Small workshops that bond and seal housings, switches and lamps still lay glue by hand, and the beads come out uneven. They need a desktop glue dispensing robot: one person loads a piece, presses start, and the machine lays a programmed bead from a single syringe. The workshop runs the machine and repairs it with ordinary hand keys, so the electrics must be reachable without turning it over. It stands indoors on a bench, where glue drips and people reach in.

It uses the shop's own 30 ml syringes (25.4 mm barrel, Luer needle) and its teaching pendant, 96 x 217 x 24 mm with keyholes in its back. The pendant must stay hung on the machine while it works.

The maker is a small builder of aluminium-framed bench machines. Its deburring drum takes pieces up to 300 mm long, and its fitters have no alignment jigs.

| Need | Target or limit |
|---|---|
| Volume | 600 a year |
| Needle travel over the work | 300 x 300 mm, 100 mm vertically |
| Work and fixture | 5 kg, up to 90 mm high |
| Tool load | 2 kg |
| Speed | 500 mm/s horizontally, 300 mm/s vertically |
| Return to a taught point | within 0.05 mm |
| Bench space, loose leads aside | 650 wide, 700 deep, 650 mm high |
| Mass | 35 kg, a lift for two |
| Supply | 230 V, 200 W |
| Air | shop line up to 0.7 MPa; 0.1 to 0.27 MPa at the syringe |
| Emergency stop | no single failed contact may keep the drives live |
| Stop or power cut | the tool must not fall on the work |

# The design

## What the bead asks of the axes

Glue puts almost no force on a needle, so the loads are weight and acceleration. I take 5 m/s², which reaches 500 mm/s in 0.5² / (2 x 5) = 25 mm. The hard cases are 5 kg on the table, 2 kg on the head at the end of its cross travel, and the same 2 kg hanging when the power fails.

## Move the work or move the bridge

Three slides are needed. If the work stood still, the whole bridge would travel: columns 3.2 kg, beam 4.3, carriage 4.1, head 1.2 and tool 2, by estimate. That is 14.8 x 5 = 74 N, more than the 60 N I can count on from one motor. A moving table with its load is 6.4 kg and needs 32 N. So the table moves fore and aft (Y), and a fixed bridge carries the cross (X) and vertical (Z) slides.

The table is 142 x 204 mm and takes a larger fixture plate on its M3 grid. The base sides are 500 mm long and the columns stand outside them, 500 mm over all.

## Belts, and what they cost the vertical axis

A 10 mm pitch screw would have to turn at 3,000 rev/min for 500 mm/s, where a stepper has little torque left. A 20-tooth pulley of 3 mm pitch moves 60 mm a turn and needs 500 rev/min. Each axis has the same NEMA 23 motor of 1.2 N m: 1.2 / 0.00955 m = 126 N holding, of which I count on 60 N at speed. X moves 7.3 kg and needs 37 N. Z lifts 3.2 kg: 3.2 x (9.81 + 5) = 47 N. Friction comes on top.

At 6,400 microsteps a turn, one step is 0.0094 mm. There are no encoders: each axis homes on an optical fork, and a lost step stays unseen until the next homing.

A belt does not hold a hanging load. Head and tool put 3.2 x 9.81 x 0.00955 = 0.30 N m on the Z shaft, so that motor has a 1 N m spring brake. A 4,400 µF reserve should keep the motor holding for about 25 ms while the brake closes, if it draws 0.7 A. At the full 1.6 A it falls from 24 V to the driver's limit of 20 V in 0.0044 x 4 / 1.6 = 11 ms, so the reserve has to be matched to the brake's closing time.

## Guides and end stops

X and Y each run on two 12 mm rails 51 mm apart. Five kilograms at the table's edge gives 49 x 0.071 = 3.5 N m, or 68 N up on one rail and down on the other. A single 12 mm rail would take it as about 290 N across its own width. Z carries only 3.2 kg and has one 15 mm rail with two blocks.

X and Y have 304 mm between their buffers. The fork trips 2.5 mm before one buffer and the software limit lies 1.5 mm before the other, which leaves 300. Z has 104 mm and leaves 100 in the same way.

## A bridge that goes together square without jigs

Sides and columns are one 30 x 108 mm extruded section. The beam's top and bottom walls alone, 78.5 x 4 mm and 96 mm apart, give 1.4 million mm⁴. A 72 N carriage at mid-span then sags it 72 x 440³ / (48 x 70,000 x 1.4 million) = 0.0013 mm. The joints will matter more than the beam.

So 22 dowels of 4 mm set every joint that fixes an axis. The Y body has two in each end; one enters a round hole and the other a slot, so a small error in their spacing does not tilt the table.

## Room for the pendant

The pendant hangs on the left column, on two mushroom studs, and must be lifted 11 mm to come off. A head centred on its saddle would run into it. I mount the Z unit 36 mm to the right, which leaves 4 mm at the buffer. The price is a working area 36 mm right of the table's centre, so large fixtures must be bolted on off-centre.

The gap beside the pendant can trap a finger, and the motor can push with 126 N. A guard interlocked with the stop circuit must keep hands out while the axes run. Its room on the bench, slow teaching with it open, and the reset and homing that each loading would then call for have to be worked out.

## Syringe and air

The barrel is pressed into a V and the needle's hub sits in a cone, so a new syringe returns to the same axis and height. Regulator, valve, gauge and a venturi against dripping sit in a box on the left column, which keeps their weight off the head. The air line to the syringe is longer for it, and dot size at short shots needs testing. The gauge reads to 10 bar, so dispensing uses only the lowest 27 % of its scale.

## Metal and methods at 600 a year

The frame section alone uses 2 x 500 + 2 x 453 mm a machine, 1,144 m a year, which justifies a die. Beam, axis bodies, saddles, X and Y covers, console and hood are also extruded in 6063-T6, and the rail seats are milled. The Z cover is 5052-H32 sheet. Plates, table and syringe holder are 6061-T6. Tray, decks, air box and brackets are laser-cut DC01 steel, bent where needed; the needle bush is turned acetal.

Most plates and sheets up to 300 mm are tumbled. Longer sheets and plates get a 0.3 mm chamfer on edges that hands meet. Motors, rails, belts, drivers, supply, valve and switches are bought.

## Leads, stop circuit and cooling

Z motor, brake and fork leads share a cable chain with the air tube, enter the beam and go down inside the left column. Plugs beside the brake, valve and the X and Z forks let those be changed without pulling the harness.

Drive power passes a force-guided relay and a MOSFET in series, and each contact of the stop button opens one of them. A 60 mm fan draws air through slots in the tray. Serrated washers carry the earth through paint and anodising.

## Building it and opening it again

The base is screwed up first, then the Y axis, console and electrics tray. The left column, the X axis built on its beam and the right column follow, then the Z unit, chain, air box and syringe. The two decks slide in late and are held by two M4 screws each, so the board and its plugs are reached from above. The drivers lie under the Y body; an angle key reaches their screws from the side, and at 34 mm high they pass out through the 55 mm between supply and Y body. The power supply has its threads in its base, and screwed straight to the tray it could be changed only from underneath, which the brief rules out. So it stands on two 5 mm feet, countersunk below for its own screws. Each reaches out past one end of the supply to two M4 screws driven from above. The feet end 26 mm before the filter and pass the nearest earth lead by 5 mm. With the right deck out and the table fully back, supply and feet come out together. The table still covers 8.5 mm of the supply's rear corner, so they are lifted clear of the tray and drawn 40 mm forward before they go up past it.

The X belt is the awkward repair: its cover lies behind the Z unit, which must come off first. The dowels bring it back to place.

## Check against the brief

- **Travel:** met, 300 x 300 x 100 mm.
- **Work height:** met; the homed needle is 103.5 mm above the table, for work of up to 90. At its lowest it stays 3.5 mm above, so very thin work needs a riser.
- **Loads:** to be tested; the drives need 47 N at worst before friction, of the 60 I count on.
- **Speeds:** to be tested, since they rest on half the holding torque at 500 rev/min.
- **Return to a point:** to be tested. With 10 N of friction the rotor lags 1.2 / 2π x 10 / 126 = 0.015 mm.
- **Bench space:** open until the guard's size is known; the machine alone fits. Width is 568 mm at rest and about 610 with the head fully right, where the cable chain's bend reaches some 40 mm past the right column. Height is 581, or 588 with the tool plate in its highest seat. Depth is 617 over the pendant's plug, or 646 with a 300 mm fixture fully back.
- **Mass:** 30 kg by estimate, to be weighed. That leaves 5 kg for the guard, which isn't in it.
- **Supply:** to be measured; about 6 A x 24 V = 144 W of drives, brake and valve, and 7 W of fan and board, draw some 175 W from the mains at a usual 86 % efficiency. Should it pass 200 W, the drive currents must come down.
- **Air:** not met yet. The regulator of 0.05 to 0.7 MPa covers the range, but can also put 0.7 MPa on the syringe. A relief valve behind it must cap that; its setting and flow have to be worked out, and it takes room in the air box.
- **Emergency stop:** met, two breaks in series.
- **No falling tool:** to be tested; the brake has 3.3 times the torque needed.
- **Pendant hung at work:** met; the head keeps 6.5 mm from it at home and 4 mm at the buffer. A full-speed crash should press the buffer in by about 3 mm, so that last gap is to be tested.
- **600 a year:** not costed.

Two weak spots remain to be mended. The slots beside the covers stay open, so drips from the side can get in; they need lips or brushes. The Y cover should bear only about 6 kg at mid-span before it touches the saddle, and a leaning hand can exceed that, so it needs a stiffer section.

## Trapped fingers and syringe pressure

The model that follows has neither the guard nor the relief valve yet. Both hold up its release, since they protect people.

design.py (build123d, millimetres) builds the pieces and their assembly, and ends with product, the parts list, where each made piece names the folder of its shop programs. Its other words: bodies: what moves as one, the first standing still; joins: how the copies of a body hold; joints: a tree, each at 0 in the pose drawn; stops: copies that meet at the end of a range; loops: pins that close a linkage; couples: gears, screws, belts and cables; cables: drawn only; order: each copy with the way it comes from, and how far; show: about six seconds of the product at work; carries: the load of its use; yearly: how many are made in a year; spec: the ratings, loads, sizes and flows of such a product; drives: what moves each axis; tools: tool points with their payload. Part 1 of 5:

FILE: design.py
"""Benchtop glue dispensing robot: a fixed bridge with X and Z over a moving Y table, 300 x 300 x 100 of travel."""

import math
from contextlib import contextmanager
from functools import cache
from typing import NamedTuple

from build123d import *


# ---------------------------------------------------------------- main sizes
FOOT_H = 20
BASE_W, BASE_H = 440, 108
BASE_FRONT, BASE_L = 65, 500  # the side profiles, behind the console
BASE_REAR = BASE_FRONT + BASE_L
BASE_MID = FOOT_H + BASE_H / 2
BRIDGE_Y, BRIDGE_TOP = 508, 476  # middle of the columns; top of columns and beam
BEAM_H = 100
BEAM_Z = BRIDGE_TOP - BEAM_H / 2
X_AT, Y_AT, Z_AT = 51, 12, 33
HEAD_OFF = 36  # the Z unit stands right of its saddle, so that at its buffer it keeps 4 from the hung pendant
HEAD_X = X_AT + HEAD_OFF
SHEET, BEND_R = 1.5, 1.2
CUT_BREAK = 0.3  # on the open cut edges of pieces too long to tumble
DOWEL_D, DOWEL_L, DOWEL_FIT, DOWEL_ROOM, DOWEL_LEAD = 4, 10, 0.02, 1, 0.3  # ISO 2338, in blind holes at each joint that sets an axis
DOWEL_DEEP = DOWEL_L / 2 + DOWEL_ROOM
DOWEL_SLOT = (5, 4.04)  # in each cross plate, for the second dowel of the Y body

# ---------------------------------------------------------------- frame profile, for base sides and columns
FRAME_T, FRAME_WALL, FRAME_EDGE = 30, 3, 1.5
SLOT_OFF, SLOT_W, SLOT_LIP, SLOT_INNER, SLOT_DEEP, SLOT_BEVEL = 38, 6.2, 3, 11.2, 9.2, 2  # T-slot 6, for slot nuts M5
DUCT_W = 60  # the hollow that carries the harness
CELL_FROM, CELL_SPAN = 12, (32.5, 42.8)  # hollows behind the slots
PORT_AT, PORT_BOSS = (22.5, 27), 9  # solid bosses, drilled for the end screws
FRAME_DOWEL = 48  # from the profile's middle, in the solid strip outside each slot
DECK_DROP, GROOVE_W, GROOVE_DEEP = 3.6, 2, 4  # the groove that holds a deck
FLUTE_OFF, FLUTE_W, FLUTE_DEEP = 21, 2, 0.6
HARNESS_WINDOW = (30, 44, 8)  # across, along, corner radius
FOOT_IN, FOOT_END = 16, 40  # the tray passes between the feet
CLIP_YS, CLIP_DROP, CLIP_W, CLIP_T, MAINS_D = (125, 355), 10, 10, 1.2, 6  # clips for the mains lead, on the right side

# ---------------------------------------------------------------- console and base plates
NOSE_BOTTOM, NOSE_TOP, NOSE_RECESS, SLOPE_RUN = 49.5, 70.5, 16, 45
SLOPE_ANGLE = math.degrees(math.atan2(BASE_H - NOSE_TOP, SLOPE_RUN))
CONSOLE_WALL, CONSOLE_R, CONSOLE_BEAD = 2.5, 4, 8
CHEEK_T = 6
CONSOLE_L = BASE_W - 2 * CHEEK_T
CONSOLE_SCREWS = [(4.5, 61), (45.5, 103)]
CHEEK_SCREW_HEIGHTS = (24, 80)
CONTROL_X, CONTROL_PITCH = 3.5, 48
BUTTON_HOLE, STOP_HOLE = 19.2, 22.3
SOCKET_X, SOCKET_Z = 137.5, 17  # rocker on the right, D-sub on the left
ROCKER_CUT, ROCKER_RELIEF = (28.7, 22), 2
DSUB_CUT, DSUB_SCREWS = (19.5, 11, 2), 25  # D-sub DE-9
CROSS_T = 8
FRONT_WINDOW_W, FRONT_WINDOW_X, FRONT_WINDOW_SPANS = 150, 105, ((14, 82), (37, 82))  # left and right
REAR_WINDOW, WINDOW_Z, WINDOW_R = (330, 72), 48, 6
MAINS_HOLE_AT = (142.5, 20)  # behind the rocker
DECK_FLANGE, DECK_SCREWS, DECK_SCREW_DROP, DECK_NOTCH = 15, 90, 9, 5  # a deck slides out to the rear, over a notch in the rear plate
TRAY_W, TRAY_LIP, TRAY_TAB, TRAY_SCREW_PITCH = 376, 12, 340, 120
TRAY_VENT, TRAY_VENTS, TRAY_VENT_PITCH, TRAY_VENT_Y = (40, 4), 30, 10, 100
PANEL_W, PANEL_H, PANEL_SCREWS = 364, 84, (174, 28)
INLET_X, FAN_X, LEAD_X = 135, 68, -150
INLET_CUT, INLET_SCREWS = (27.5, 32, 2), 40  # IEC 60320 C14
FAN_S, FAN_T, FAN_P, FAN_BORE, FAN_SLOT, FAN_SLOT_PITCH = 60, 25, 50, 57, 4, 6.5
LEAD_HOLE = 16.2  # GX16
SUPPLY_AT, SUPPLY_HOLES = (120, 320), (50, 150)
SUPPLY_FOOT_T, SUPPLY_FOOT_SCREWS = 5, (30, 228)  # the supply's feet reach out past its ends, to screws driven from above
DRIVER_YS, DRIVER_HOLES = (190, 310, 430), 112
FILTER_AT, FILTER_HOLES = (130, 490), 60
TRAY_EARTHS = {  # one stud for each earth lead: its place, and the way of its lug
    "inlet": (168, 520, 135), "supply": (149, 170, 90), "console": (172, 130, -90), "panel": (81, 535, 0), "frame": (172, 470, 90)}
CONSOLE_EARTH, PANEL_EARTH, FRAME_EARTH = (195, 45), (-110, 26), (178, 48)
BOARD_AT, BOARD_L, BOARD_W, BOARD_T, BOARD_R, BOARD_EDGE, STANDOFF_H = (-128, 290), 190, 100, 1.6, 3, 5, 8
BOARD_PROP_X = -11  # a pair of standoffs between the plugs bears the push on them
BOARD_PLUGS = {  # on the board
    "supply": (78, -42), "drives": (42, -42), "drive z": (6, -42), "step z": (-60, -43), "step x": (-40, -43), "step y": (-22, -43),
    "buttons": (-88, -17), "stop": (-88, 4), "serial": (-88, 25), "home x": (-52, 43), "home y": (-38, 43),
    "home z": (-24, 43), "pendant": (0, 43), "valve": (26, 43), "brake": (40, 43), "fan": (74, 43)}
FAN_PIN_PITCH = 2.54  # three-pin fan header: ground, then 24 V in the middle

# ---------------------------------------------------------------- drive parts of all axes
# Each axis has its own coordinates: x along the travel, z out of the motor's flange. All hidden
MOTOR_S, MOTOR_L, MOTOR_P, MOTOR_PILOT, MOTOR_FLANGE, MOTOR_SHAFT, MOTOR_SHAFT_L = 56.4, 56, 47.14, 38.1, 5, 8, 21  # NEMA 23
BRAKE_D, BRAKE_L = 56, 29
PITCH, TEETH, BELT_W, BELT_LAND, BELT_TOOTH, BELT_BACK = 3, 20, 15, 0.38, 1.17, 0.85  # HTD 3M
PITCH_R = PITCH * TEETH / 2 / math.pi
PULLEY_Z, HUB_D, HUB_L, FLANGE_D, FLANGE_T, PULLEY_FACE = 1.8, 14, 7.5, 22, 1.2, 16.3
FACE_Z = PULLEY_Z + HUB_L + FLANGE_T
BELT_Z = FACE_Z + PULLEY_FACE / 2
FLOOR_T, TROUGH_IN, TROUGH_OUT, SHELF_UNDER, SHELF_Z, SEAT_STOCK = 5, 19.3, 30, 10, 16, 0.4
SHOULDER_W, SHOULDER_H = 2, 1.5  # for the reference rail, and for its blocks
BLOCK_TOP, BLOCK_SETBACK = 29, 1.5  # the blocks stand back from the saddle's ends
RAIL_OFF = 25.5
END_BOSS, END_PORT = (40, 47.5, 26), (43.5, 21.5)  # bead beside each rail: from, to, top; the screw in its end
GULLET_D, GULLET_Y = 2, 8.85
ANCHOR_L, ANCHOR_SPAN, ANCHOR_BOTTOM, ANCHOR_SCREWS, ANCHOR_SCREW_Y = 19, (-4, 10.3), 5.8, 10, 1.5
ANCHOR_FACE, HEEL_TOP, TOOTH_GAP, TOOTH_GAP_DEEP, TOOTH_GAPS = 9.2, 11, 1.5, 0.85, 6
JAW_T, JAW_TOP, JAW_SCREWS, JAW_SCREW_Z = 3, 27, 11, 8.8
BRACKET_L, BRACKET_W, BRACKET_T, BRACKET_SCREWS = 20, 38, 3, 30
SLACKEN, TAKE_UP = 5.5, 2.5  # the idler's way in, so that the belt passes the flanges, and its way out
EAR_OUT, EAR_W, EAR_H, JACK_H = 21, 14, 18, 13  # the bracket's ear, and the jack screw above the floor
TENSION_W, TENSION_T, TENSION_FOOT, TENSION_SCREWS = 36, 8, 5.5, 26
BEARING_D, BEARING_BORE, BEARING_W, BEARING_RING = 13, 5, 4, 7.6  # 695
BEARING_ZS, BEARING_LAND, BEARING_PRESS, CLIP_ROOM = (10.8, 22.8), 11, 0.01, 17
PIN_FOOT_D, PIN_FOOT_H, PIN_SHOULDER_D, PIN_TOP, CLIP_GROOVE = 12, 1, 7, 28.5, (3.2, 0.7)  # groove for DIN 6799 3.2
BUFFER_D, BUFFER_H, BUFFER_CORE, BUFFER_POST, BUFFER_SCREW_L = 18, 6, 8, 12, 30  # a ring at the saddle's height, on a steel post
SENSOR_GAP, SENSOR_SCREWS, SENSOR_SCREW_X = 4, 8, 10  # fork beyond the rail's end; its screws behind its front face
FLAG_T, FLAG_SCREW_XS, FLAG_L, FLAG_REACH, FLAG_HEEL, FLAG_VANE, FLAG_DROP, FLAG_RELIEF = 1, (4, 18), 22, 9.5, 3.5, 4.5, 11.5, 1.5
CABLE_HOLE, HARNESS_HOLE = 15, 18  # the plugs of forks and valve, 12.2 across corners, pass the grommets
LEAD_PLUG = (10, 7, 24)
GROMMET_WALL, GROMMET_GRIP, GROMMET_RIM, GROMMET_LIP = 1.25, 0.1, (1.5, 1.2), (0.5, 1.5)  # from the edge of its hole


class Guide(NamedTuple):
    """A miniature profile rail with two blocks."""
    length: float
    holes: int
    pitch: float
    width: float
    height: float
    total: float  # over the block
    block_w: float
    block_l: float
    steel_l: float
    block_holes: tuple
    saddle_l: float

    @property
    def blocks(self):
        return [side * ((self.saddle_l - self.block_l) / 2 - BLOCK_SETBACK) for side in (-1, 1)]

    @property
    def travel(self):
        """From buffer to buffer: the working stroke, and room beyond the home fork's edge and the far limit."""
        return self.length - self.saddle_l


GUIDE_12 = Guide(402, 16, 25, 12, 8, 13, 27, 34.7, 21.7, (15, 20), 98)  # MGN12C, on X and Y
GUIDE_15 = Guide(194, 5, 40, 15, 10, 16, 32, 42.1, 26.7, (20, 25), 90)  # MGN15C, on Z


class Slide(NamedTuple):
    """Where the drive parts of an axis lie. hand: the side of the belt that is anchored, and the end opposite home."""
    guide: Guide
    rails: tuple
    belt_y: float
    motor_x: float
    idler_x: float
    hand: int
    flag_y: float
    saddle_t: float

    @property
    def top(self):
        return BLOCK_TOP + self.saddle_t

    @property
    def seat(self):
        return BLOCK_TOP - self.guide.total

    @property
    def datum(self):
        """The side of the reference rail's blocks, which the saddle's shoulder lies against."""
        return self.rails[0] - self.hand * self.guide.block_w / 2


X_SLIDE = Slide(GUIDE_12, (-RAIL_OFF, RAIL_OFF), 0, 177, -177, 1, RAIL_OFF, 7)
Y_SLIDE = X_SLIDE._replace(saddle_t=6)
Z_SLIDE = Slide(GUIDE_15, (16,), -13, 114, -81, -1, 36.5, 5.5)

# ---------------------------------------------------------------- Y axis
Y_MID, Y_FLANGE_Z = 340, 112  # middle of the rails; motor flange
Y_ENDS = (BASE_FRONT - Y_MID, BASE_REAR - Y_MID)
Y_HALF, Y_WALL, Y_WALL_TOP, Y_GUTTER = 58, 4, 28, 17
Y_FOOT, Y_FOOT_SCREW_Z, Y_FOOT_DOWEL_Z = 24.6, 9.2, 3.4  # in the ends of the trough's walls
Y_CABLE_AT = (-235, 0)
Y_COVER_TOP, Y_COVER_T, Y_COVER_EDGE, Y_COVER_SCREW_IN = 42.5, 3, 5.5, 3.5
Y_COVER_LAND, Y_COVER_RIB = 36, (6, 19)  # underneath, as deep as the edge: 6 kg at mid-span stays clear of the saddle
Y_COVER_SCREW = (Y_HALF - Y_COVER_SCREW_IN, Y_COVER_TOP - Y_COVER_EDGE / 2)
Y_END_T, Y_END_BOTTOM = 4, 16.5
TABLE_W, TABLE_L, TABLE_T, TABLE_R, TABLE_UNDER = 142, 204, 10, 3, 45
Y_CHEEK_T, Y_CHEEK_BOTTOM = 11.5, 24
TABLE_SCREWS, FIXTURE_SCREWS, TABLE_GRID = (62, 129), (133, 57), (45, 50)
EDGE_BREAK = 0.5
DECK_W, DECK_L = BASE_W / 2 - FRAME_T - Y_HALF + 2 * GROOVE_DEEP - 1, BASE_L + CROSS_T + SHEET - 0.5
DECK_X, DECK_TOP = (BASE_W / 2 - FRAME_T + Y_HALF) / 2, BASE_H - DECK_DROP + SHEET

# ---------------------------------------------------------------- X axis
X_FLANGE_Y = 491.5
COLUMN_FRONT = BRIDGE_Y - BASE_H / 2
COLUMN_BOTTOM = FOOT_H + SHEET
COLUMN_L = BRIDGE_TOP - FOOT_H - 2 * SHEET
BEAM_LIP, BEAM_LIP_T = 30.5, 5
BEAM_BACK, BEAM_WALL, BEAM_REAR_PORT, BEAM_BEAD = -68.5, 4, -12, 8
BEAM_DOWEL, BEAM_DOWEL_BEAD = 43, 12
BEAM_LAND = 3  # under the chain, which at the far right passes over the screws of the column's cap
BEAM_NOTCH, BEAM_NOTCH_Y = (10, 16, 5.5), 11  # for the fork's lead and plug
BACK_SCREW_PITCH = 200
X_COVER_L, X_COVER_H, X_COVER_DEEP, X_COVER_T, X_COVER_FLAT, X_COVER_EDGE, X_COVER_RIB = 494, 78, 8, 2.2, 54, 4, 9
X_COVER_SCREWS = (482, 30)
X_SADDLE_HALF, X_CHEEK_IN, X_CHEEK_SPAN = 43.5, 40, (32, 48.5)

# ---------------------------------------------------------------- Z axis
Z_MID, Z_FLANGE_Y = 417, 428  # middle of the rail; motor flange
Z_ENDS, Z_HALF, Z_WALL, Z_FRONT = (-123, 152), 49, 7, 24
Z_BACK = Z_FLANGE_Y - (X_FLANGE_Y - X_CHEEK_SPAN[1])
Z_SKIN, Z_RIB, Z_CELL_TOP = 4, (17, 23.5), 9
Z_MOUNT_YS, Z_CABLE_AT = (-7, 36), (125, 32.5)
Z_FLUTE = 4  # a flute along each side
Z_PLATE_T, Z_PLATE_R, Z_NOTCH_R = 10, 3, 3.2
Z_SCREW_Y, Z_PLATE_BORE = 45, 6.4  # counterbores for M3 cap screws
Z_PLATE_SCREWS = [(-Z_SCREW_Y, 19), (Z_SCREW_Y, 19), (sum(Z_RIB) / 2, -5)]
Z_COVER_W, Z_COVER_BACK, Z_COVER_T, Z_COVER_SCREWS = 79, 45, 3, 30
GUARD_W, GUARD_H, GUARD_T, GUARD_TAB, Z_LIP_T, Z_LIP_TOP = 78, 7, 1, 72, 2, 28  # guard and lips leave slots of 10.5
Z_TONGUE = Z_COVER_BACK - GUARD_T
TOOL_W, TOOL_SPAN, TOOL_BACK, TOOL_T, TOOL_R = 108, (-151.5, 49), 50, 10, 3
Z_CHEEK_T = 13
TOOL_SCREW_W, TOOL_SCREW_PITCH, TOOL_HOLE_W, TOOL_HOLE_TOP, TOOL_HOLE_PITCH, TOOL_MID_XS = 94, 35, 63, -69, 39, (-46, -87)
HOLDER_SCREW_XS = (-128, -145)
HOOD_H, HOOD_BACK, HOOD_WALL, HOOD_BEAD, HOOD_SCREW_ZS = 77, -89, 3, 7.3, (-24, -80)
HOOD_FLUTES, HOOD_FLUTE_PITCH, HOOD_FLUTE_W, HOOD_FLUTE_DEEP = 5, 11, 5, 0.8
HOOD_FLOOR_T, HOOD_CABLE_AT = 3, (31, 64)

# ---------------------------------------------------------------- syringe and its holder, from the needle's axis and the clamp's underside
NEEDLE_OUT, CLAMP_Z = 25, 333
BARREL_D, BARREL_BORE, BARREL_SPAN, BARREL_TIP = 25.4, 22.6, (-40, 54), -55  # 30 ml, Luer tip
NEEDLE_TIP = -79
CLAMP_W, CLAMP_T, CLAMP_PLAY, CLAMP_SCREWS = 34, 9, 0.2, 14
HOLDER_W, HOLDER_T, HOLDER_KNEE, NOSE_UNDER, NOSE_T, NOSE_BACK, HOLDER_SLOT_W = 24, 9, -47, -71, 9, 18, 4.5
TONGUE_W, TONGUE_H, TONGUE_PLAY, TONGUE_GROOVE, TONGUE_GROOVE_END = 10, 1.2, 0.04, 1.5, -113  # it keeps the holder plumb at any height
VEE_R = 5.5  # the root of the clamp's 90 degree V
BUSH_D, BUSH_BORE, BUSH_FLANGE_D, BUSH_FLANGE_T, BUSH_PLAY = 12, 5.2, 18, 1.5, 0.08
BUSH_MOUTH, BUSH_CONE = 10, 30  # the seat of the needle's hub, in degrees a side

# ---------------------------------------------------------------- cable chain
LINK_PITCH, LINK_H, LINK_W, LINK_WALL, LINK_BAR, LINK_PIN, LINK_BEND = 22, 20, 38, 4, 2.5, 5, 30
CHAIN_X, CHAIN_Y, CHAIN_Z = -108, 539, BRIDGE_TOP + BEAM_LAND + LINK_H / 2 + 0.2  # first pin
LOWER_LINKS, UPPER_LINKS, RESTING_LINKS = 14, 4, 8
LINK_HEADINGS = [0] * LOWER_LINKS + list(range(LINK_BEND, 180, LINK_BEND)) + [180] * UPPER_LINKS
CHAIN_PINS = [(CHAIN_X + LINK_PITCH * sum(math.cos(math.radians(a)) for a in LINK_HEADINGS[:k]),
               CHAIN_Z + LINK_PITCH * sum(math.sin(math.radians(a)) for a in LINK_HEADINGS[:k])) for k in range(len(LINK_HEADINGS) + 1)]
CHAIN_SCREW_X, CHAIN_SCREWS, CHAIN_DROP_X, CHAIN_DROP_D = 16, 18, -147, 22
SHELF_W, SHELF_L, SHELF_LEG, SHELF_T, SHELF_SCREWS = 24, 41, 28, 3, (12, 19)  # chain bracket

# ---------------------------------------------------------------- air box and pendant
BOX_W, BOX_H, BOX_FRONT = 68, 196, 451.5
BOX_D, BOX_RETURN, BOX_SEAM, BOX_RELIEF = 110, 15, 0.9, 3.5
BOX_BOTTOM = BRIDGE_TOP + 1 - BOX_H
GAUGE_Z, VACUUM_Z, REGULATOR_Z = 147, 98, 50
GAUGE_HOLE, VACUUM_HOLE, REGULATOR_HOLE, UNION_HOLE = 42.2, 10.2, 30.2, 12.2
OUTLET_Y, SILENCER_Y = 30, 62
INLET_Y, BOX_SCREW_ZS, BOX_CABLE_AT, BOX_COVER_SCREWS = 80, (24, 170), (54.5, 166), (36, 9.5)
BOX_SCREW_YS = [BRIDGE_Y - BOX_FRONT + side * PORT_AT[1] for side in (-1, 1)]  # into the column's bosses
VALVE_AT, VALVE_SCREWS = (88, 112), 20
PENDANT_X, PENDANT_Z = -217, 135  # middle of its lower edge
PENDANT_W, PENDANT_GRIP, PENDANT_H, PENDANT_T, PENDANT_WAIST = 96, 68, 191, 24, (92, 122)
HANDLE_W, HANDLE_H, HANDLE_BAR = 64, 26, 8
HOOK_W, HOOK_T, HOOK_SPAN, HOOK_SCREWS, HOOK_STUDS = 60, 3, (15, 175), (30, 145), (45, 160)  # from the pendant's lower edge
STUD_NECK, STUD_HEAD = (6, 4), (12, 1)  # diameter and length of a stud's spacer and washer
KEYHOLE_LIFT, KEYHOLE_PLAY, KEYHOLE_DEEP, KEYHOLE_LEAD = 11, 0.2, 8, 1.5  # in the pendant's back
KEYHOLE_EYE = STUD_HEAD[0] + 2 * KEYHOLE_PLAY
KEY, KEY_PITCH, KEY_ZS, SCREEN, SCREEN_Z = (12, 9.5, 1.5), 14.5, (110, 96, 83, 70, 57, 46, 35, 24), (60, 45), 147
SCREEN_BEVEL, PENDANT_SEAM = 2, 120

# ---------------------------------------------------------------- bought parts
SCREW_HEADS = {"Cap": {3: (5.5, 3, 2.5), 4: (7, 4, 3), 5: (8.5, 5, 4)},  # diameter, height, key
               "Button": {2.5: (4.7, 1.4, 1.5), 3: (5.7, 1.65, 2), 4: (7.6, 2.2, 2.5), 5: (9.5, 2.75, 3)},
               "Countersunk": {3: (6.72, 1.86, 2), 4: (8.96, 2.48, 2.5)}}
HEX_HEAD = (7, 2.8)  # M4: flats, height
SCREW_STANDARDS = {"Cap": "ISO4762", "Button": "ISO7380", "Countersunk": "ISO10642", "Hex": "ISO4017"}
SERRATED = {4: (4.3, 8, 0.5), 5: (5.3, 10, 0.6)}  # DIN 6798 A: bore, diameter, thickness
NUTS = {3: (5.5, 2.4), 4: (7, 3.2)}  # ISO 4032: flats, height
CLINCH_NUTS = {3: (6.3, 1.5), 4: (7.9, 2)}
RAIL_BORE, RAIL_GROOVE, BLOCK_THREAD = 4.5, (1, 1.6), 3.5
SHAFT_FLAT, SET_SCREW_L = 0.5, 3
SENSOR_W, SENSOR_T, SENSOR_H, SENSOR_SLOT, SENSOR_TAB = 13.4, 6, 14, (6, 6.5), (14, 3)
FOOT_D, FOOT_SEAT = 30, 5.6
BUTTON_DEEP, STOP_DEEP, ROCKER_DEEP, DSUB_DEEP, INLET_DEEP = 37, 47, 26, 14, 32  # from the panel's face to the terminals
STOP_HEAD, STOP_RISE, STOP_STROKE, BUTTON_STROKE, ROCKER_TILT = 30, 30, 5, 2.5, 8
SUPPLY, SUPPLY_STEP, SUPPLY_TERMINAL_H, SUPPLY_TERMINALS, SUPPLY_PITCH = (215, 115, 30), 17, 19, 9, 9.5
DRIVER, DRIVER_FLANGE, DRIVER_PORT = (118, 75.5, 34), 4, (45, 20)  # the terminals: from its middle, above its base
FILTER, FILTER_EAR, FILTER_TAB = (48, 45, 24), 1, 8
PLUG_AT, PLUG_L, LUG_L, LUG_T = 1, 39, 16, 0.8
UNION_IN, UNION_OUT, PORT_L = 16, 13, 6  # push-in ports for 4 mm tube
VALVE, COIL_H, VALVE_PORT_PITCH = (22, 30, 24), 30, 11
REGULATOR, VENTURI, GAUGE_DEEP, SPINDLE_D = (40, 46), (36, 16, 30), 44, 5

# ---------------------------------------------------------------- holes
THREAD_PITCH = {2.5: 0.45, 3: 0.5, 4: 0.7, 5: 0.8}
CLEARANCE = {2.5: 2.9, 3: 3.4, 4: 4.5, 5: 5.5}
COUNTERBORE = {3: 6, 4: 7.5, 5: 9.5}
CLINCH_HOLE = {3: 4.2, 4: 5.4}
PX, NX, PY, NY, UP, DOWN = (1, 0, 0), (-1, 0, 0), (0, 1, 0), (0, -1, 0), (0, 0, 1), (0, 0, -1)
LOW = (Align.CENTER, Align.CENTER, Align.MIN)
BOTH = (-1, 1)


class Holes(NamedTuple):
    """Like holes: their mouths, the way into the metal, and their sizes."""
    name: str
    at: list
    way: tuple
    d: float
    depth: float
    through: bool = True
    thread: float = 0
    thread_depth: float = 0
    bore_d: float = 0
    bore_depth: float = 0
    sink_d: float = 0
    reamed: bool = False

    def flipped(self):
        """The same through holes, seen from their other end."""
        return self._replace(at=[tuple(Vector(p) + Vector(self.way) * self.depth) for p in self.at], way=tuple(-v for v in self.way))

    def broken(self):
        """The same counterbored holes, with the edge of each mouth broken."""
        return self._replace(sink_d=self.bore_d + 2 * CUT_BREAK)

    def only(self, *which):
        return self._replace(at=[self.at[k] for k in which])


def clear(name, size, at, way, depth, bore=0, sunk=False):
    return Holes(name, at, way, CLEARANCE[size], depth, bore_d=COUNTERBORE[size] if bore else 0, bore_depth=bore, sink_d=2.24 * size if sunk else 0)


def tapped(name, size, at, way, depth, through=False):
    pitch = THREAD_PITCH[size]
    return Holes(name, at, way, round(size - pitch, 2), depth if through else depth + 3 * pitch, through, size, depth)


def dowel_holes(at, way, tight=False):
    """A dowel is pressed into one piece, and slips into the other."""
    d = DOWEL_D + (-DOWEL_FIT if tight else DOWEL_FIT)
    return Holes("dowels", at, way, d, DOWEL_DEEP, False, sink_d=DOWEL_D + 2 * DOWEL_LEAD, reamed=True)


def pair(pitch, middle=0):
    return [middle - pitch / 2, middle + pitch / 2]


def row(pitch, count, middle=0):
    return [middle + pitch * (k - (count - 1) / 2) for k in range(count)]


def grid(xs, ys, zs):
    return [(x, y, z) for x in xs for y in ys for z in zs]


# ---------------------------------------------------------------- features, used inside a builder
def drill(*groups):
    for holes in groups:
        with Locations(*[Location(Plane(p, z_dir=holes.way)) for p in holes.at]):
            for d, depth in ((holes.thread, holes.thread_depth), (holes.bore_d, holes.bore_depth), (holes.d, holes.depth)):
                if d:
                    Cylinder(d / 2, depth, align=LOW, mode=Mode.SUBTRACT)
            if holes.sink_d:
                Cone(holes.sink_d / 2, holes.d / 2, (holes.sink_d - holes.d) / 2, align=LOW, mode=Mode.SUBTRACT)


def block(xs, ys, zs, mode=Mode.ADD):
    with Locations((min(xs), min(ys), min(zs))):
        Box(*(abs(b - a) for a, b in (xs, ys, zs)), align=Align.MIN, mode=mode)


def rod(d, z0, z1, mode=Mode.ADD):
    with Locations((0, 0, min(z0, z1))):
        Cylinder(d / 2, abs(z1 - z0), align=LOW, mode=mode)


def patch(xs, ys, mode=Mode.ADD):
    with Locations((min(xs), min(ys))):
        Rectangle(abs(xs[1] - xs[0]), abs(ys[1] - ys[0]), align=Align.MIN, mode=mode)


def outline(corners, plane=Plane.XY):
    """A sketch through (x, y) or (x, y, corner radius)."""
    if sum(a[0] * b[1] - b[0] * a[1] for a, b in zip(corners, [*corners[1:], corners[0]])) < 0:
        corners = corners[::-1]
    with BuildSketch() as sketch:
        Polygon(*[c[:2] for c in corners], align=None)
        for x, y, r in (c for c in corners if len(c) == 3):
            fillet(sketch.vertices().sort_by_distance((x, y, 0))[0], r)
    return plane * sketch.sketch


def mirrored(half):
    """The corners of one half, and of its image in the y axis."""
    return [*half, *[(-x, *rest) for x, *rest in half[::-1]]]


def angle_section(a, b, t, r, plane):
    """Bent sheet: legs a along x and b along y, from the outer corner."""
    tx, ty = math.copysign(t, a), math.copysign(t, b)
    return outline([(0, 0, r + t), (a, 0), (a, ty), (tx, ty, r), (tx, b), (0, b)], plane)


def hexagon(flats, z0, z1, mode=Mode.ADD):
    corners = [(flats / math.sqrt(3) * math.cos(k * math.pi / 3), flats / math.sqrt(3) * math.sin(k * math.pi / 3)) for k in range(6)]
    extrude(outline(corners, Plane.XY.offset(z0)), z1 - z0, dir=UP, mode=mode)


def turned(corners, mode=Mode.ADD):
    """A body of revolution about z through (radius, z)."""
    revolve(outline(corners, Plane.XZ), Axis.Z, mode=mode)


# ================================================================ base
@cache
def frame_section():
    """x from the slotted face, y across the profile's width."""
    slot = mirrored([(SLOT_W / 2, 0), (SLOT_W / 2, SLOT_LIP), (SLOT_INNER / 2, SLOT_LIP), (SLOT_INNER / 2, SLOT_DEEP - SLOT_BEVEL), (SLOT_INNER / 2 - SLOT_BEVEL, SLOT_DEEP)])
    half, inner = BASE_H / 2, FRAME_T - FRAME_WALL
    with BuildSketch() as section:
        add(outline([(0, -half, FRAME_EDGE), (FRAME_T, -half, FRAME_EDGE), (FRAME_T, half), (0, half, FRAME_EDGE)]))
        patch((FRAME_WALL, inner), pair(DUCT_W), Mode.SUBTRACT)
        for side in BOTH:
            add(outline([(deep, side * SLOT_OFF + across) for across, deep in slot]), mode=Mode.SUBTRACT)
            patch((CELL_FROM, inner), [side * y for y in CELL_SPAN], Mode.SUBTRACT)
            patch((PORT_AT[0] - PORT_BOSS / 2, inner), (side * (PORT_AT[1] - PORT_BOSS / 2), side * DUCT_W / 2))
            patch((FRAME_T - FLUTE_DEEP, FRAME_T), pair(FLUTE_W, side * FLUTE_OFF), Mode.SUBTRACT)
        add(outline([(FRAME_T / 2 + across, half - deep) for across, deep in slot]), mode=Mode.SUBTRACT)
        patch((FRAME_T - GROOVE_DEEP, FRAME_T), (half - DECK_DROP, half - DECK_DROP + GROOVE_W), Mode.SUBTRACT)
    return section.sketch


def side_holes(hand):
    """hand 1: the left side, -1: the right."""
    ends = {"front": (0, PY), "rear": (BASE_L, NY)}
    return {**{f"{end} screws": tapped(f"{end} plate screws", 5, grid([hand * PORT_AT[0]], [y], pair(2 * PORT_AT[1])), way, 14) for end, (y, way) in ends.items()},
            **{f"{end} dowel": dowel_holes([(hand * FRAME_T / 2, y, -FRAME_DOWEL)], way) for end, (y, way) in ends.items()},
            "column dowels": dowel_holes(grid([0], pair(2 * FRAME_DOWEL, BRIDGE_Y - BASE_FRONT), [FRAME_DOWEL]), (hand, 0, 0)),
            "feet": tapped("foot screws", 5, grid([hand * FOOT_IN], (FOOT_END, BASE_L - FOOT_END), [-BASE_H / 2]), UP, BASE_H / 2 - CELL_SPAN[1], True)}


SIDE_CLIP_HOLES = tapped("clip screws", 4, grid([-FRAME_T], CLIP_YS, [PORT_AT[1]]), PX, 7)
SIDE_WINDOW = (0, BRIDGE_Y - BASE_FRONT, 0)


def harness_window(at):
    with BuildSketch(Plane.YZ.shift_origin(at)) as window:
        RectangleRounded(*HARNESS_WINDOW)
    return window.sketch


def make_base_side_left():
    with BuildPart() as side:
        extrude(Plane.XZ * frame_section(), BASE_L, dir=PY)
        extrude(harness_window(SIDE_WINDOW), FRAME_T, mode=Mode.SUBTRACT)  # the harness comes in from the left column
        drill(*side_holes(1).values())
    return side.part


def make_base_side_right():
    with BuildPart() as side:
        extrude(Plane.XZ * mirror(frame_section(), Plane.YZ, mode=Mode.PRIVATE), BASE_L, dir=PY)
        drill(*side_holes(-1).values(), SIDE_CLIP_HOLES)
    return side.part


def cross_holes(z, way):
    """Through a cross plate from its outer face at z: into both sides and the Y body. The dowels' holes are in its inner face."""
    y_foot = lambda height, z: grid(pair(2 * Y_FOOT), [Y_FLANGE_Z + height - FOOT_H], [z])
    inner, outward = CROSS_T - z, tuple(-v for v in way)
    return {holes.name: holes for holes in (
        clear("side screws", 5, grid(pair(BASE_W - 2 * PORT_AT[0]), pair(2 * PORT_AT[1], BASE_H / 2), [z]), way, CROSS_T),
        clear("Y body screws", 4, y_foot(Y_FOOT_SCREW_Z, z), way, CROSS_T),
        dowel_holes(grid(pair(BASE_W - FRAME_T), [BASE_H / 2 - FRAME_DOWEL], [inner]), outward, True),
        dowel_holes(y_foot(Y_FOOT_DOWEL_Z, inner), outward).only(0)._replace(name="Y body's dowel"),
        tapped("tray screws", 4, grid(row(TRAY_SCREW_PITCH, 3), [SHEET], [CROSS_T / 2]), PY, 7.5))}


def dowel_slot(z):
    """In a cross plate's inner face at z. It points at the Y body's other dowel, so their distance may stray and the table still lies level."""
    with BuildSketch(Plane.XY.offset(z)) as slot:
        with Locations((Y_FOOT, Y_FLANGE_Z + Y_FOOT_DOWEL_Z - FOOT_H)):
            SlotOverall(*DOWEL_SLOT)
    return slot.sketch


def cross_outline(width, height, *notch):
    return outline(mirrored([(TRAY_TAB / 2 + 1, SHEET), (TRAY_TAB / 2 + 1, 0), (width / 2, 0), (width / 2, height), *notch]))


FRONT_PLATE_HOLES = cross_holes(CROSS_T, DOWN) | {f"{name} cheek": tapped("cheek screws", 3, grid([side * CONSOLE_L / 2], CHEEK_SCREW_HEIGHTS, [CROSS_T / 2]), (-side, 0, 0), 7.5) for name, side in zip(("left", "right"), BOTH)}
MAINS_HOLE = Holes("mains leads", [(*MAINS_HOLE_AT, 0)], UP, HARNESS_HOLE, CROSS_T)
PANEL_SCREW_GRID = lambda z, middle=0: grid(pair(2 * PANEL_SCREWS[0]), pair(2 * PANEL_SCREWS[1], middle), [z])
REAR_PLATE_HOLES = cross_holes(0, UP) | {holes.name: holes for holes in (
    tapped("panel screws", 4, PANEL_SCREW_GRID(0, WINDOW_Z), UP, CROSS_T, True),
    tapped("deck screws", 4, grid([x for side in BOTH for x in pair(DECK_SCREWS, side * DECK_X)], [DECK_TOP - DECK_SCREW_DROP], [0]), UP, CROSS_T, True),
    tapped("earth", 4, [(*FRAME_EARTH, CROSS_T)], DOWN, CROSS_T, True))}


def make_front_plate():
    with BuildPart() as plate:
        with BuildSketch():
            add(cross_outline(CONSOLE_L, BASE_H - CONSOLE_WALL))
            for side, (low, high) in zip(BOTH, FRONT_WINDOW_SPANS):
                with Locations((side * FRONT_WINDOW_X, (low + high) / 2)):
                    RectangleRounded(FRONT_WINDOW_W, high - low, WINDOW_R, mode=Mode.SUBTRACT)
        extrude(amount=CROSS_T)
        extrude(dowel_slot(0), DOWEL_DEEP, mode=Mode.SUBTRACT)
        drill(MAINS_HOLE, *FRONT_PLATE_HOLES.values())
    return plate.part


def rear_plate_blank():
    inner, outer = pair(DECK_W + 2, DECK_X)
    sill = BASE_H - DECK_NOTCH
    with BuildSketch() as blank:
        add(cross_outline(BASE_W, BASE_H, (outer, BASE_H), (outer, sill, 1), (inner, sill, 1), (inner, BASE_H)))
        with Locations((0, WINDOW_Z)):
            RectangleRounded(*REAR_WINDOW, WINDOW_R, mode=Mode.SUBTRACT)
    return blank.sketch


def make_rear_plate():
    with BuildPart() as plate:
        extrude(rear_plate_blank(), CROSS_T)
        chamfer([edge for face in plate.faces().filter_by(Plane.XY) for edge in face.outer_wire().edges()], CUT_BREAK)
        extrude(dowel_slot(CROSS_T), -DOWEL_DEEP, mode=Mode.SUBTRACT)
        drill(*REAR_PLATE_HOLES.values())
    return plate.part


def console_face(inset):
    """The corners of the console's face from top to bottom, or of the wall behind it."""
    ridge, nose = (inset * math.tan(math.radians(turn / 2)) for turn in (SLOPE_ANGLE, 90 - SLOPE_ANGLE))
    r = CONSOLE_R - inset
    return [(SLOPE_RUN + ridge, BASE_H - inset, r + CONSOLE_R), (inset, NOSE_TOP - nose, r + CONSOLE_R), (inset, NOSE_BOTTOM + inset, r),
            (NOSE_RECESS + inset, NOSE_BOTTOM + inset, 1 + inset), (NOSE_RECESS + inset, inset, r)]


@cache
def console_section():
    sole = BASE_FRONT - CROSS_T
    with BuildSketch() as section:
        add(outline([(BASE_FRONT, BASE_H), *console_face(0), (sole, 0), (sole, CONSOLE_WALL), *console_face(CONSOLE_WALL)[::-1], (BASE_FRONT, BASE_H - CONSOLE_WALL)]))
        with Locations(*CONSOLE_SCREWS):
            Circle(CONSOLE_BEAD / 2)
    return section.sketch


SLOPE = Location((0, SLOPE_RUN / 2, (BASE_H + NOSE_TOP) / 2), (SLOPE_ANGLE, 0, 0))
CONTROLS = [SLOPE * Pos(CONTROL_X + k * CONTROL_PITCH, 0) for k in range(4)]
BUTTONS, STOP = [CONTROLS[k] for k in (0, 1, 3)], CONTROLS[2]
ROCKER, DSUB = (Location((side * SOCKET_X, NOSE_RECESS, SOCKET_Z), (90, 0, 0)) for side in (1, -1))
CONTROL_HOLES = [Holes(name, [tuple(at.position) for at in places], tuple(-Plane(SLOPE).z_dir), d, CONSOLE_WALL) for name, places, d in (("buttons", BUTTONS, BUTTON_HOLE), ("stop", [STOP], STOP_HOLE))]
ROCKER_CORNERS = Holes("rocker's corners", grid(pair(ROCKER_CUT[0] - 1, SOCKET_X), [NOSE_RECESS], pair(ROCKER_CUT[1] - 1, SOCKET_Z)), PY, ROCKER_RELIEF, CONSOLE_WALL)
DSUB_HOLES = clear("D-sub posts", 3, grid(pair(DSUB_SCREWS, -SOCKET_X), [NOSE_RECESS], [SOCKET_Z]), PY, CONSOLE_WALL)
CONSOLE_STUD_HOLE = Holes("earth", [(*CONSOLE_EARTH, 0)], UP, 4, CONSOLE_WALL)
CONSOLE_END_HOLES = [tapped("cheek screws", 3, [(side * CONSOLE_L / 2, y, z) for y, z in CONSOLE_SCREWS], (-side, 0, 0), 7.5) for side in BOTH]


def socket_cuts():
    with BuildSketch(Plane(ROCKER)) as rocker:
        Rectangle(*ROCKER_CUT)
    with BuildSketch(Plane(DSUB)) as dsub:
        RectangleRounded(*DSUB_CUT)
    return rocker.sketch, dsub.sketch


def make_console():
    with BuildPart() as console:
        extrude(Plane.YZ * console_section(), CONSOLE_L / 2, both=True)
        for cut in socket_cuts():
            extrude(cut, -CONSOLE_WALL, mode=Mode.SUBTRACT)
        drill(*CONTROL_HOLES, ROCKER_CORNERS, DSUB_HOLES, CONSOLE_STUD_HOLE, *CONSOLE_END_HOLES)
    return console.part


CHEEK_HOLES = clear("screws", 3, [(x, y, CHEEK_T) for x, y in CONSOLE_SCREWS] + grid([BASE_FRONT - CROSS_T / 2], CHEEK_SCREW_HEIGHTS, [CHEEK_T]), DOWN, CHEEK_T)


def make_cheek():
    with BuildPart() as cheek:
        extrude(outline([(BASE_FRONT, BASE_H), *console_face(0), (BASE_FRONT, 0)]), CHEEK_T)
        drill(CHEEK_HOLES)
    return cheek.part


DECK_HOLES = clear("screws", 4, grid(pair(DECK_SCREWS), [0], [-DECK_SCREW_DROP]), NY, SHEET)


def make_deck():
    """The lid of the electrics, from its top rear edge. Its flange is screwed to the rear plate, which earths it."""
    with BuildPart() as deck:
        extrude(angle_section(-DECK_L, -DECK_FLANGE, SHEET, BEND_R, Plane.YZ), DECK_W / 2, both=True)
        chamfer(deck.faces().sort_by(Axis.Z)[0].edges().sort_by(Axis.Y)[-1], CUT_BREAK)
        drill(DECK_HOLES)
    return deck.part


BOARD_PLACE = Location((*BOARD_AT, STANDOFF_H), (0, 0, 90))
BOARD_HOLES = Holes("screws", grid([*pair(BOARD_L - 2 * BOARD_EDGE), BOARD_PROP_X], pair(BOARD_W - 2 * BOARD_EDGE), [BOARD_T]), DOWN, 3.2, BOARD_T)
TRAY_SPAN = (BASE_FRONT - CROSS_T + 0.5, BASE_REAR + CROSS_T)
TRAY_WALL_SPAN = (BASE_FRONT + 2, BASE_REAR - 2)
TRAY_FLAT = TRAY_W - 2 * (BEND_R + SHEET)
TRAY_HOLES = {holes.name: holes for holes in (
    clear("plates", 4, grid(row(TRAY_SCREW_PITCH, 3), (BASE_FRONT - CROSS_T / 2, BASE_REAR + CROSS_T / 2), [0]), UP, SHEET),
    Holes("supply", grid(pair(SUPPLY_FOOT_SCREWS[0], SUPPLY_AT[0]), pair(SUPPLY_FOOT_SCREWS[1], SUPPLY_AT[1]), [0]), UP, CLINCH_HOLE[4], SHEET),
    Holes("drivers", [p for y in DRIVER_YS for p in grid(pair(DRIVER_HOLES), [y], [0])], UP, CLINCH_HOLE[4], SHEET),
    Holes("filter", grid(pair(FILTER_HOLES, FILTER_AT[0]), [FILTER_AT[1]], [0]), UP, CLINCH_HOLE[4], SHEET),
    Holes("earth", [(x, y, 0) for x, y, _ in TRAY_EARTHS.values()], UP, 4, SHEET),
    Holes("board", [(BOARD_AT[0] - y, BOARD_AT[1] + x, 0) for x, y, _ in BOARD_HOLES.at], UP, CLINCH_HOLE[3], SHEET))}


def tray_vents():
    with BuildSketch() as vents:
        with Locations((0, TRAY_VENT_Y)):
            with GridLocations(TRAY_VENT_PITCH, 1, TRAY_VENTS, 1):
                SlotOverall(*TRAY_VENT, rotation=90)
    return vents.sketch


def make_tray():
    half = TRAY_W / 2
    section = mirrored([(half, 0, BEND_R + SHEET), (half, TRAY_LIP), (half - SHEET, TRAY_LIP), (half - SHEET, SHEET, BEND_R)])
    with BuildPart() as tray:
        extrude(outline(section, Plane.XZ.offset(-TRAY_WALL_SPAN[0])), TRAY_WALL_SPAN[1] - TRAY_WALL_SPAN[0], dir=PY)
        block(pair(TRAY_TAB), TRAY_SPAN, (0, SHEET))
        for y, wall, inward in zip(TRAY_SPAN, TRAY_WALL_SPAN, (CUT_BREAK, -CUT_BREAK)):
            wedge = lambda at: outline([(at, 0), (at + inward, 0), (at, CUT_BREAK)], Plane.YZ)
            extrude(wedge(y), TRAY_TAB / 2, both=True, mode=Mode.SUBTRACT)
            for side in BOTH:
                x = side * TRAY_TAB / 2
                extrude(wedge(wall).moved(Location((x, 0, 0))), TRAY_FLAT / 2 - TRAY_TAB / 2, dir=(side, 0, 0), mode=Mode.SUBTRACT)
                extrude(outline([(x, 0), (x - side * CUT_BREAK, 0), (x, CUT_BREAK)], Plane.XZ.offset(-y)), abs(wall - y), dir=(0, wall - y, 0), mode=Mode.SUBTRACT)
        extrude(tray_vents(), SHEET, mode=Mode.SUBTRACT)
        chamfer([edge for vent in tray.faces().sort_by(Axis.Z)[0].inner_wires() for edge in vent.edges()], CUT_BREAK)
        drill(*TRAY_HOLES.values())
    return tray.part


SUPPLY_FOOT_HOLES = [clear("supply screws", 4, grid(pair(SUPPLY_HOLES[0]), [SUPPLY_HOLES[1] / 2], [0]), UP, SUPPLY_FOOT_T, sunk=True),
                     clear("tray screws", 4, grid(pair(SUPPLY_FOOT_SCREWS[0]), [SUPPLY_FOOT_SCREWS[1] / 2], [SUPPLY_FOOT_T]), DOWN, SUPPLY_FOOT_T)]


def make_supply_foot():
    """From the supply's middle. One lies under each end; it narrows outward, to pass the earth lead."""
    half, middle = SUPPLY_HOLES[0] / 2 + 9, SUPPLY_HOLES[1] / 2
    tip, end = (size / 2 + 7 for size in SUPPLY_FOOT_SCREWS)
    with BuildPart() as foot:
        extrude(outline(mirrored([(half, middle - 9, 3), (half, middle + 9, 3), (tip, end, 3)])), SUPPLY_FOOT_T)
        drill(*SUPPLY_FOOT_HOLES)
    return foot.part


PANEL_HOLES = {holes.name: holes for holes in (
    clear("plate", 4, PANEL_SCREW_GRID(SHEET), DOWN, SHEET),
    clear("inlet", 3, grid(pair(INLET_SCREWS, -INLET_X), [0], [SHEET]), DOWN, SHEET),
    clear("fan", 4, grid(pair(FAN_P, -FAN_X), pair(FAN_P), [SHEET]), DOWN, SHEET),
    Holes("earth", [(*PANEL_EARTH, SHEET)], DOWN, 4, SHEET),
    Holes("lead", [(-LEAD_X, 0, SHEET)], DOWN, LEAD_HOLE, SHEET))}


def fan_slots():
    with BuildSketch() as slots:
        for y in row(FAN_SLOT_PITCH, 8):
            with Locations((-FAN_X, y)):
                SlotOverall(round(math.sqrt(FAN_BORE ** 2 - 4 * y ** 2)) - 2, FAN_SLOT)
    return slots.sketch


def make_rear_panel():
    with BuildPart() as panel:
        with BuildSketch():
            RectangleRounded(PANEL_W, PANEL_H, 3)
            add(fan_slots(), mode=Mode.SUBTRACT)
        extrude(amount=SHEET)
        chamfer(panel.faces().sort_by(Axis.Z)[-1].edges(), CUT_BREAK)
        with BuildSketch():
            with Locations((-INLET_X, 0)):
                RectangleRounded(*INLET_CUT)
        extrude(amount=SHEET, mode=Mode.SUBTRACT)
        drill(*PANEL_HOLES.values())
    return panel.part


def make_controller_board():
    with BuildPart() as board:
        with BuildSketch():
            RectangleRounded(BOARD_L, BOARD_W, BOARD_R)
        extrude(amount=BOARD_T)
        drill(BOARD_HOLES)
    return board.part


# ================================================================ pieces that all axes share
def sensor_place(slide):
    """The middle of the fork's front face, on its seat."""
    return Location((-slide.hand * (slide.guide.length / 2 + SENSOR_GAP), slide.flag_y + slide.hand * FLAG_VANE, SHELF_Z), (0, 0, 90 - 90 * slide.hand))


def bed_holes(slide):
    """What the drive parts need in an axis body."""
    guide, sensor = slide.guide, sensor_place(slide).position
    return {holes.name: holes for holes in (
        tapped("rails", 3, grid(row(guide.pitch, guide.holes), slide.rails, [slide.seat]), DOWN, 5.5),
        tapped("buffers", 5, grid(pair(guide.length + BUFFER_D), slide.rails[:1], [slide.seat]), DOWN, BUFFER_SCREW_L - BUFFER_H - guide.total + 1.2),
        tapped("sensor", 3, grid([sensor.X - slide.hand * SENSOR_SCREW_X], pair(SENSOR_SCREWS, sensor.Y), [SHELF_Z]), DOWN, 7, slide.hand < 0),
        tapped("idler", 3, grid([slide.idler_x], pair(BRACKET_SCREWS, slide.belt_y), [FLOOR_T]), DOWN, FLOOR_T, True),
        tapped("tension block", 3, grid([slide.idler_x - EAR_OUT - TAKE_UP - TENSION_T / 2], pair(TENSION_SCREWS, slide.belt_y), [FLOOR_T]), DOWN, FLOOR_T, True),
        Holes("motor pilot", [(slide.motor_x, slide.belt_y, FLOOR_T)], DOWN, MOTOR_PILOT + 0.1, FLOOR_T),
        tapped("motor", 4, grid(pair(MOTOR_P, slide.motor_x), pair(MOTOR_P, slide.belt_y), [0]), UP, 8))}


def saddle_holes(slide):
    guide = slide.guide
    return {holes.name: holes for holes in (
        clear("blocks", 3, [p for x in guide.blocks for y in slide.rails for p in grid(pair(guide.block_holes[0], x), pair(guide.block_holes[1], y), [slide.top])], DOWN, slide.saddle_t, bore=slide.saddle_t - 3),
        clear("anchor", 4, grid(pair(ANCHOR_SCREWS), [slide.belt_y + slide.hand * ANCHOR_SCREW_Y], [slide.top]), DOWN, slide.saddle_t, bore=slide.saddle_t - 2.8),
        tapped("flag", 3, grid([slide.hand * (x - guide.saddle_l / 2) for x in FLAG_SCREW_XS], [slide.flag_y], [slide.top]), DOWN, slide.saddle_t, True))}


def saddle_section(half, slide):
    """One half's corners, mirrored, with the shoulder for the reference blocks."""
    with BuildSketch() as section:
        add(outline(mirrored(half)))
        patch((slide.datum, slide.datum - slide.hand * SHOULDER_W), (BLOCK_TOP - SHOULDER_H, BLOCK_TOP))
    return section.sketch

def trough(outer, stock):
    """The section of the X or Y body: its own outer corners round the belt trough and rail seats. stock: left on the seats for milling."""
    edge = RAIL_OFF + GUIDE_12.width / 2
    with BuildSketch() as section:
        add(outline(mirrored([(TROUGH_OUT, 0), (TROUGH_OUT, SHELF_UNDER), *outer, (END_BOSS[0], END_BOSS[2]), (END_BOSS[0], SHELF_Z), (TROUGH_IN, SHELF_Z), (TROUGH_IN, FLOOR_T)])))
        patch((-edge - SHOULDER_W, -edge), (SHELF_Z, SHELF_Z + SHOULDER_H))  # the reference rail lies against it
        for side in BOTH if stock else ():
            patch((side * TROUGH_IN, side * edge), (SHELF_Z, SHELF_Z + stock))
    return section.sketch


ANCHOR_HOLES = tapped("saddle screws", 4, grid(pair(ANCHOR_SCREWS), [ANCHOR_SCREW_Y], [BLOCK_TOP]), DOWN, 8.5)
HEEL_HOLES = tapped("jaw screws", 2.5, grid(pair(JAW_SCREWS), [ANCHOR_SPAN[1]], [JAW_SCREW_Z]), NY, 6)
JAW_HOLES = clear("screws", 2.5, grid(pair(JAW_SCREWS), [JAW_SCREW_Z], [JAW_T]), DOWN, JAW_T)


def make_belt_anchor():
    """Six teeth of the belt lie in its gaps. With the jaw tight on the heel they are squeezed by 0.3, and have no backlash."""
    with BuildPart() as anchor:
        block(pair(ANCHOR_L), ANCHOR_SPAN, (ANCHOR_BOTTOM, BLOCK_TOP))
        block(pair(ANCHOR_L), (ANCHOR_FACE, ANCHOR_SPAN[1]), (HEEL_TOP, BLOCK_TOP), Mode.SUBTRACT)
        with BuildSketch(Plane.XZ.offset(TOOTH_GAP_DEEP - ANCHOR_FACE)):
            with Locations((0, (HEEL_TOP + BLOCK_TOP) / 2)):
                with GridLocations(PITCH, 1, TOOTH_GAPS, 1):
                    SlotCenterToCenter(BLOCK_TOP - HEEL_TOP, TOOTH_GAP, rotation=90)
        extrude(amount=JAW_T, dir=PY, mode=Mode.SUBTRACT)
        drill(HEEL_HOLES, ANCHOR_HOLES)
    return anchor.part


def make_belt_jaw():
    with BuildPart() as jaw:
        with BuildSketch():
            with Locations((0, (ANCHOR_BOTTOM + JAW_TOP) / 2)):
                RectangleRounded(ANCHOR_L, JAW_TOP - ANCHOR_BOTTOM, 1)
        extrude(amount=JAW_T)
        drill(JAW_HOLES)
    return jaw.part


BRACKET_PIN_HOLE = clear("pin screw", 3, [(0, 0, 0)], UP, BRACKET_T, sunk=True)
BRACKET_JACK_HOLE = tapped("jack screw", 4, [(-EAR_OUT, 0, JACK_H)], PX, BRACKET_T, True)
BRACKET_SLOTS = clear("slots", 3, grid([0], pair(BRACKET_SCREWS), [BRACKET_T]), DOWN, BRACKET_T)


def bracket_foot():
    with BuildSketch() as foot:
        RectangleRounded(BRACKET_L, BRACKET_W, 2)
        with Locations(((TAKE_UP - SLACKEN) / 2, 0)):
            with GridLocations(1, BRACKET_SCREWS, 1, 2):
                SlotCenterToCenter(SLACKEN + TAKE_UP, BRACKET_SLOTS.d, mode=Mode.SUBTRACT)
    return foot.sketch


def make_idler_bracket():
    """The jack screw draws it back by its ear, in the belt's line, to 60 N a strand. Two screws in its slots then clamp it."""
    with BuildPart() as bracket:
        extrude(bracket_foot(), BRACKET_T)
        extrude(angle_section(EAR_OUT - BRACKET_L / 2, EAR_H, BRACKET_T, BRACKET_T, Plane.XZ.shift_origin((-EAR_OUT, 0, 0))), EAR_W / 2, both=True)
        drill(BRACKET_PIN_HOLE, BRACKET_JACK_HOLE)
    return bracket.part


TENSION_HOLES = [clear("floor screws", 3, grid(pair(TENSION_SCREWS), [TENSION_FOOT], [TENSION_T / 2]), NY, TENSION_FOOT), clear("jack screw", 4, [(0, JACK_H, TENSION_T)], DOWN, TENSION_T)]


def make_tension_block():
    """It stands across the trough, and the jack screw's head bears on it."""
    with BuildPart() as tension:
        extrude(outline(mirrored([(TENSION_W / 2, 0), (TENSION_W / 2, TENSION_FOOT, 1), (EAR_W / 2, TENSION_FOOT, 2), (EAR_W / 2, EAR_H, 2)])), TENSION_T)
        drill(*TENSION_HOLES)
    return tension.part


PIN_Z = FLOOR_T + BRACKET_T
PIN_SEAT, PIN_GROOVE, PIN_L, PIN_LEAD = BEARING_ZS[0] - PIN_Z, BEARING_ZS[1] + BEARING_W - PIN_Z, PIN_TOP - PIN_Z, 0.3
PIN_D = BEARING_BORE - 0.01  # g6: the inner rings stand still
PIN_HOLE = tapped("bracket screw", 3, [(0, 0, 0)], UP, 6)


def make_idler_pin():
    with BuildPart() as pin:
        rod(PIN_FOOT_D, 0, PIN_FOOT_H)
        rod(PIN_SHOULDER_D, PIN_FOOT_H, PIN_SEAT)
        rod(PIN_D, PIN_SEAT, PIN_L)
        chamfer(pin.edges().sort_by(Axis.Z)[-1], PIN_LEAD)
        rod(PIN_D, PIN_GROOVE, PIN_GROOVE + CLIP_GROOVE[1], Mode.SUBTRACT)
        rod(CLIP_GROOVE[0], PIN_GROOVE, PIN_GROOVE + CLIP_GROOVE[1])
        drill(PIN_HOLE)
    return pin.part


FLAG_HOLES = clear("screws", 3, grid(FLAG_SCREW_XS, [0], [FLAG_T]), DOWN, FLAG_T)
FLAG_OUTSIDE = FLAG_VANE + FLAG_T / 2


def make_flag():
    """It lies on the saddle's end (x = 0); its vane hangs into the fork at home."""
    corner = Plane.YZ.offset(-FLAG_REACH).shift_origin((-FLAG_REACH, FLAG_OUTSIDE, FLAG_T))
    with BuildPart() as flag:
        extrude(angle_section(-FLAG_OUTSIDE - FLAG_HEEL, -FLAG_DROP, FLAG_T, FLAG_T, corner), FLAG_REACH - FLAG_RELIEF, dir=PX)
        block((-FLAG_RELIEF, 0), (-FLAG_HEEL, FLAG_OUTSIDE - 3 * FLAG_T), (0, FLAG_T))
        block((0, FLAG_L), pair(2 * FLAG_HEEL), (0, FLAG_T))
        drill(FLAG_HOLES)
    return flag.part


# ================================================================ Y axis
def y_body_section(stock=0):
    groove = FOOT_H + BASE_H - DECK_DROP - Y_FLANGE_Z
    return trough([(Y_HALF, SHELF_UNDER), (Y_HALF, groove), (Y_HALF - GROOVE_DEEP, groove), (Y_HALF - GROOVE_DEEP, groove + GROOVE_W), (Y_HALF, groove + GROOVE_W),
                   (Y_HALF, Y_WALL_TOP, 1), (Y_HALF - Y_WALL, Y_WALL_TOP), (Y_HALF - Y_WALL, Y_GUTTER), (END_BOSS[1], Y_GUTTER), (END_BOSS[1], END_BOSS[2])], stock)


Y_BODY_END_HOLES = [holes for x, way in zip(Y_ENDS, (PX, NX)) for holes in (
    tapped("cross plate screws", 4, grid([x], pair(2 * Y_FOOT), [Y_FOOT_SCREW_Z]), way, 9),
    tapped("end plate screws", 4, grid([x], pair(2 * END_PORT[0]), [END_PORT[1]]), way, 9.5))]
Y_BODY_DOWELS = [dowel_holes(grid([x], pair(2 * Y_FOOT), [Y_FOOT_DOWEL_Z]), way, True) for x, way in zip(Y_ENDS, (PX, NX))]
Y_CABLE_HOLE = Holes("fork's lead", [(*Y_CABLE_AT, FLOOR_T)], DOWN, CABLE_HOLE, FLOOR_T)


def make_y_body():
    with BuildPart() as body:
        extrude(Plane.YZ.offset(Y_ENDS[0]) * y_body_section(), BASE_L, dir=PX)
        drill(*bed_holes(Y_SLIDE).values(), Y_CABLE_HOLE, *Y_BODY_END_HOLES, *Y_BODY_DOWELS)
    return body.part


def y_cover_section():
    """The screw heads of the belt's anchor, the flag and the buffers run between its lands and ribs."""
    under, skirt = Y_COVER_TOP - Y_COVER_T, Y_COVER_TOP - Y_COVER_EDGE
    near, far = Y_COVER_RIB
    return outline(mirrored([(Y_HALF, Y_COVER_TOP, 1.5), (Y_HALF, skirt), (Y_COVER_LAND, skirt), (Y_COVER_LAND, under, 1), (far, under, 1), (far, skirt), (near, skirt), (near, under, 1)]))


Y_COVER_HOLES = [tapped("end plate screws", 2.5, grid([x], pair(2 * Y_COVER_SCREW[0]), [Y_COVER_SCREW[1]]), way, 7) for x, way in zip(Y_ENDS, (PX, NX))]


def make_y_cover():
    with BuildPart() as cover:
        extrude(Plane.YZ.offset(Y_ENDS[0]) * y_cover_section(), BASE_L, dir=PX)
        drill(*Y_COVER_HOLES)
    return cover.part


Y_END_HOLES = [clear(name, size, grid(pair(2 * x), [y], [Y_END_T]), DOWN, Y_END_T) for name, size, (x, y) in (("body screws", 4, END_PORT), ("cover screws", 2.5, Y_COVER_SCREW))]


def make_y_end_plate():
    with BuildPart() as plate:
        extrude(outline(mirrored([(Y_HALF, Y_END_BOTTOM, 1), (Y_HALF, Y_COVER_TOP, 1.5)])), Y_END_T)
        drill(*Y_END_HOLES)
    return plate.part


def y_saddle_section():
    half, inner = TABLE_W / 2, TABLE_W / 2 - Y_CHEEK_T
    return saddle_section([(inner, BLOCK_TOP), (inner, Y_CHEEK_BOTTOM), (half, Y_CHEEK_BOTTOM, 1), (half, TABLE_UNDER), (inner, TABLE_UNDER), (inner, Y_SLIDE.top)], Y_SLIDE)


TABLE_DOWEL_GRID = lambda z: grid([0], pair(TABLE_SCREWS[1]), [z])
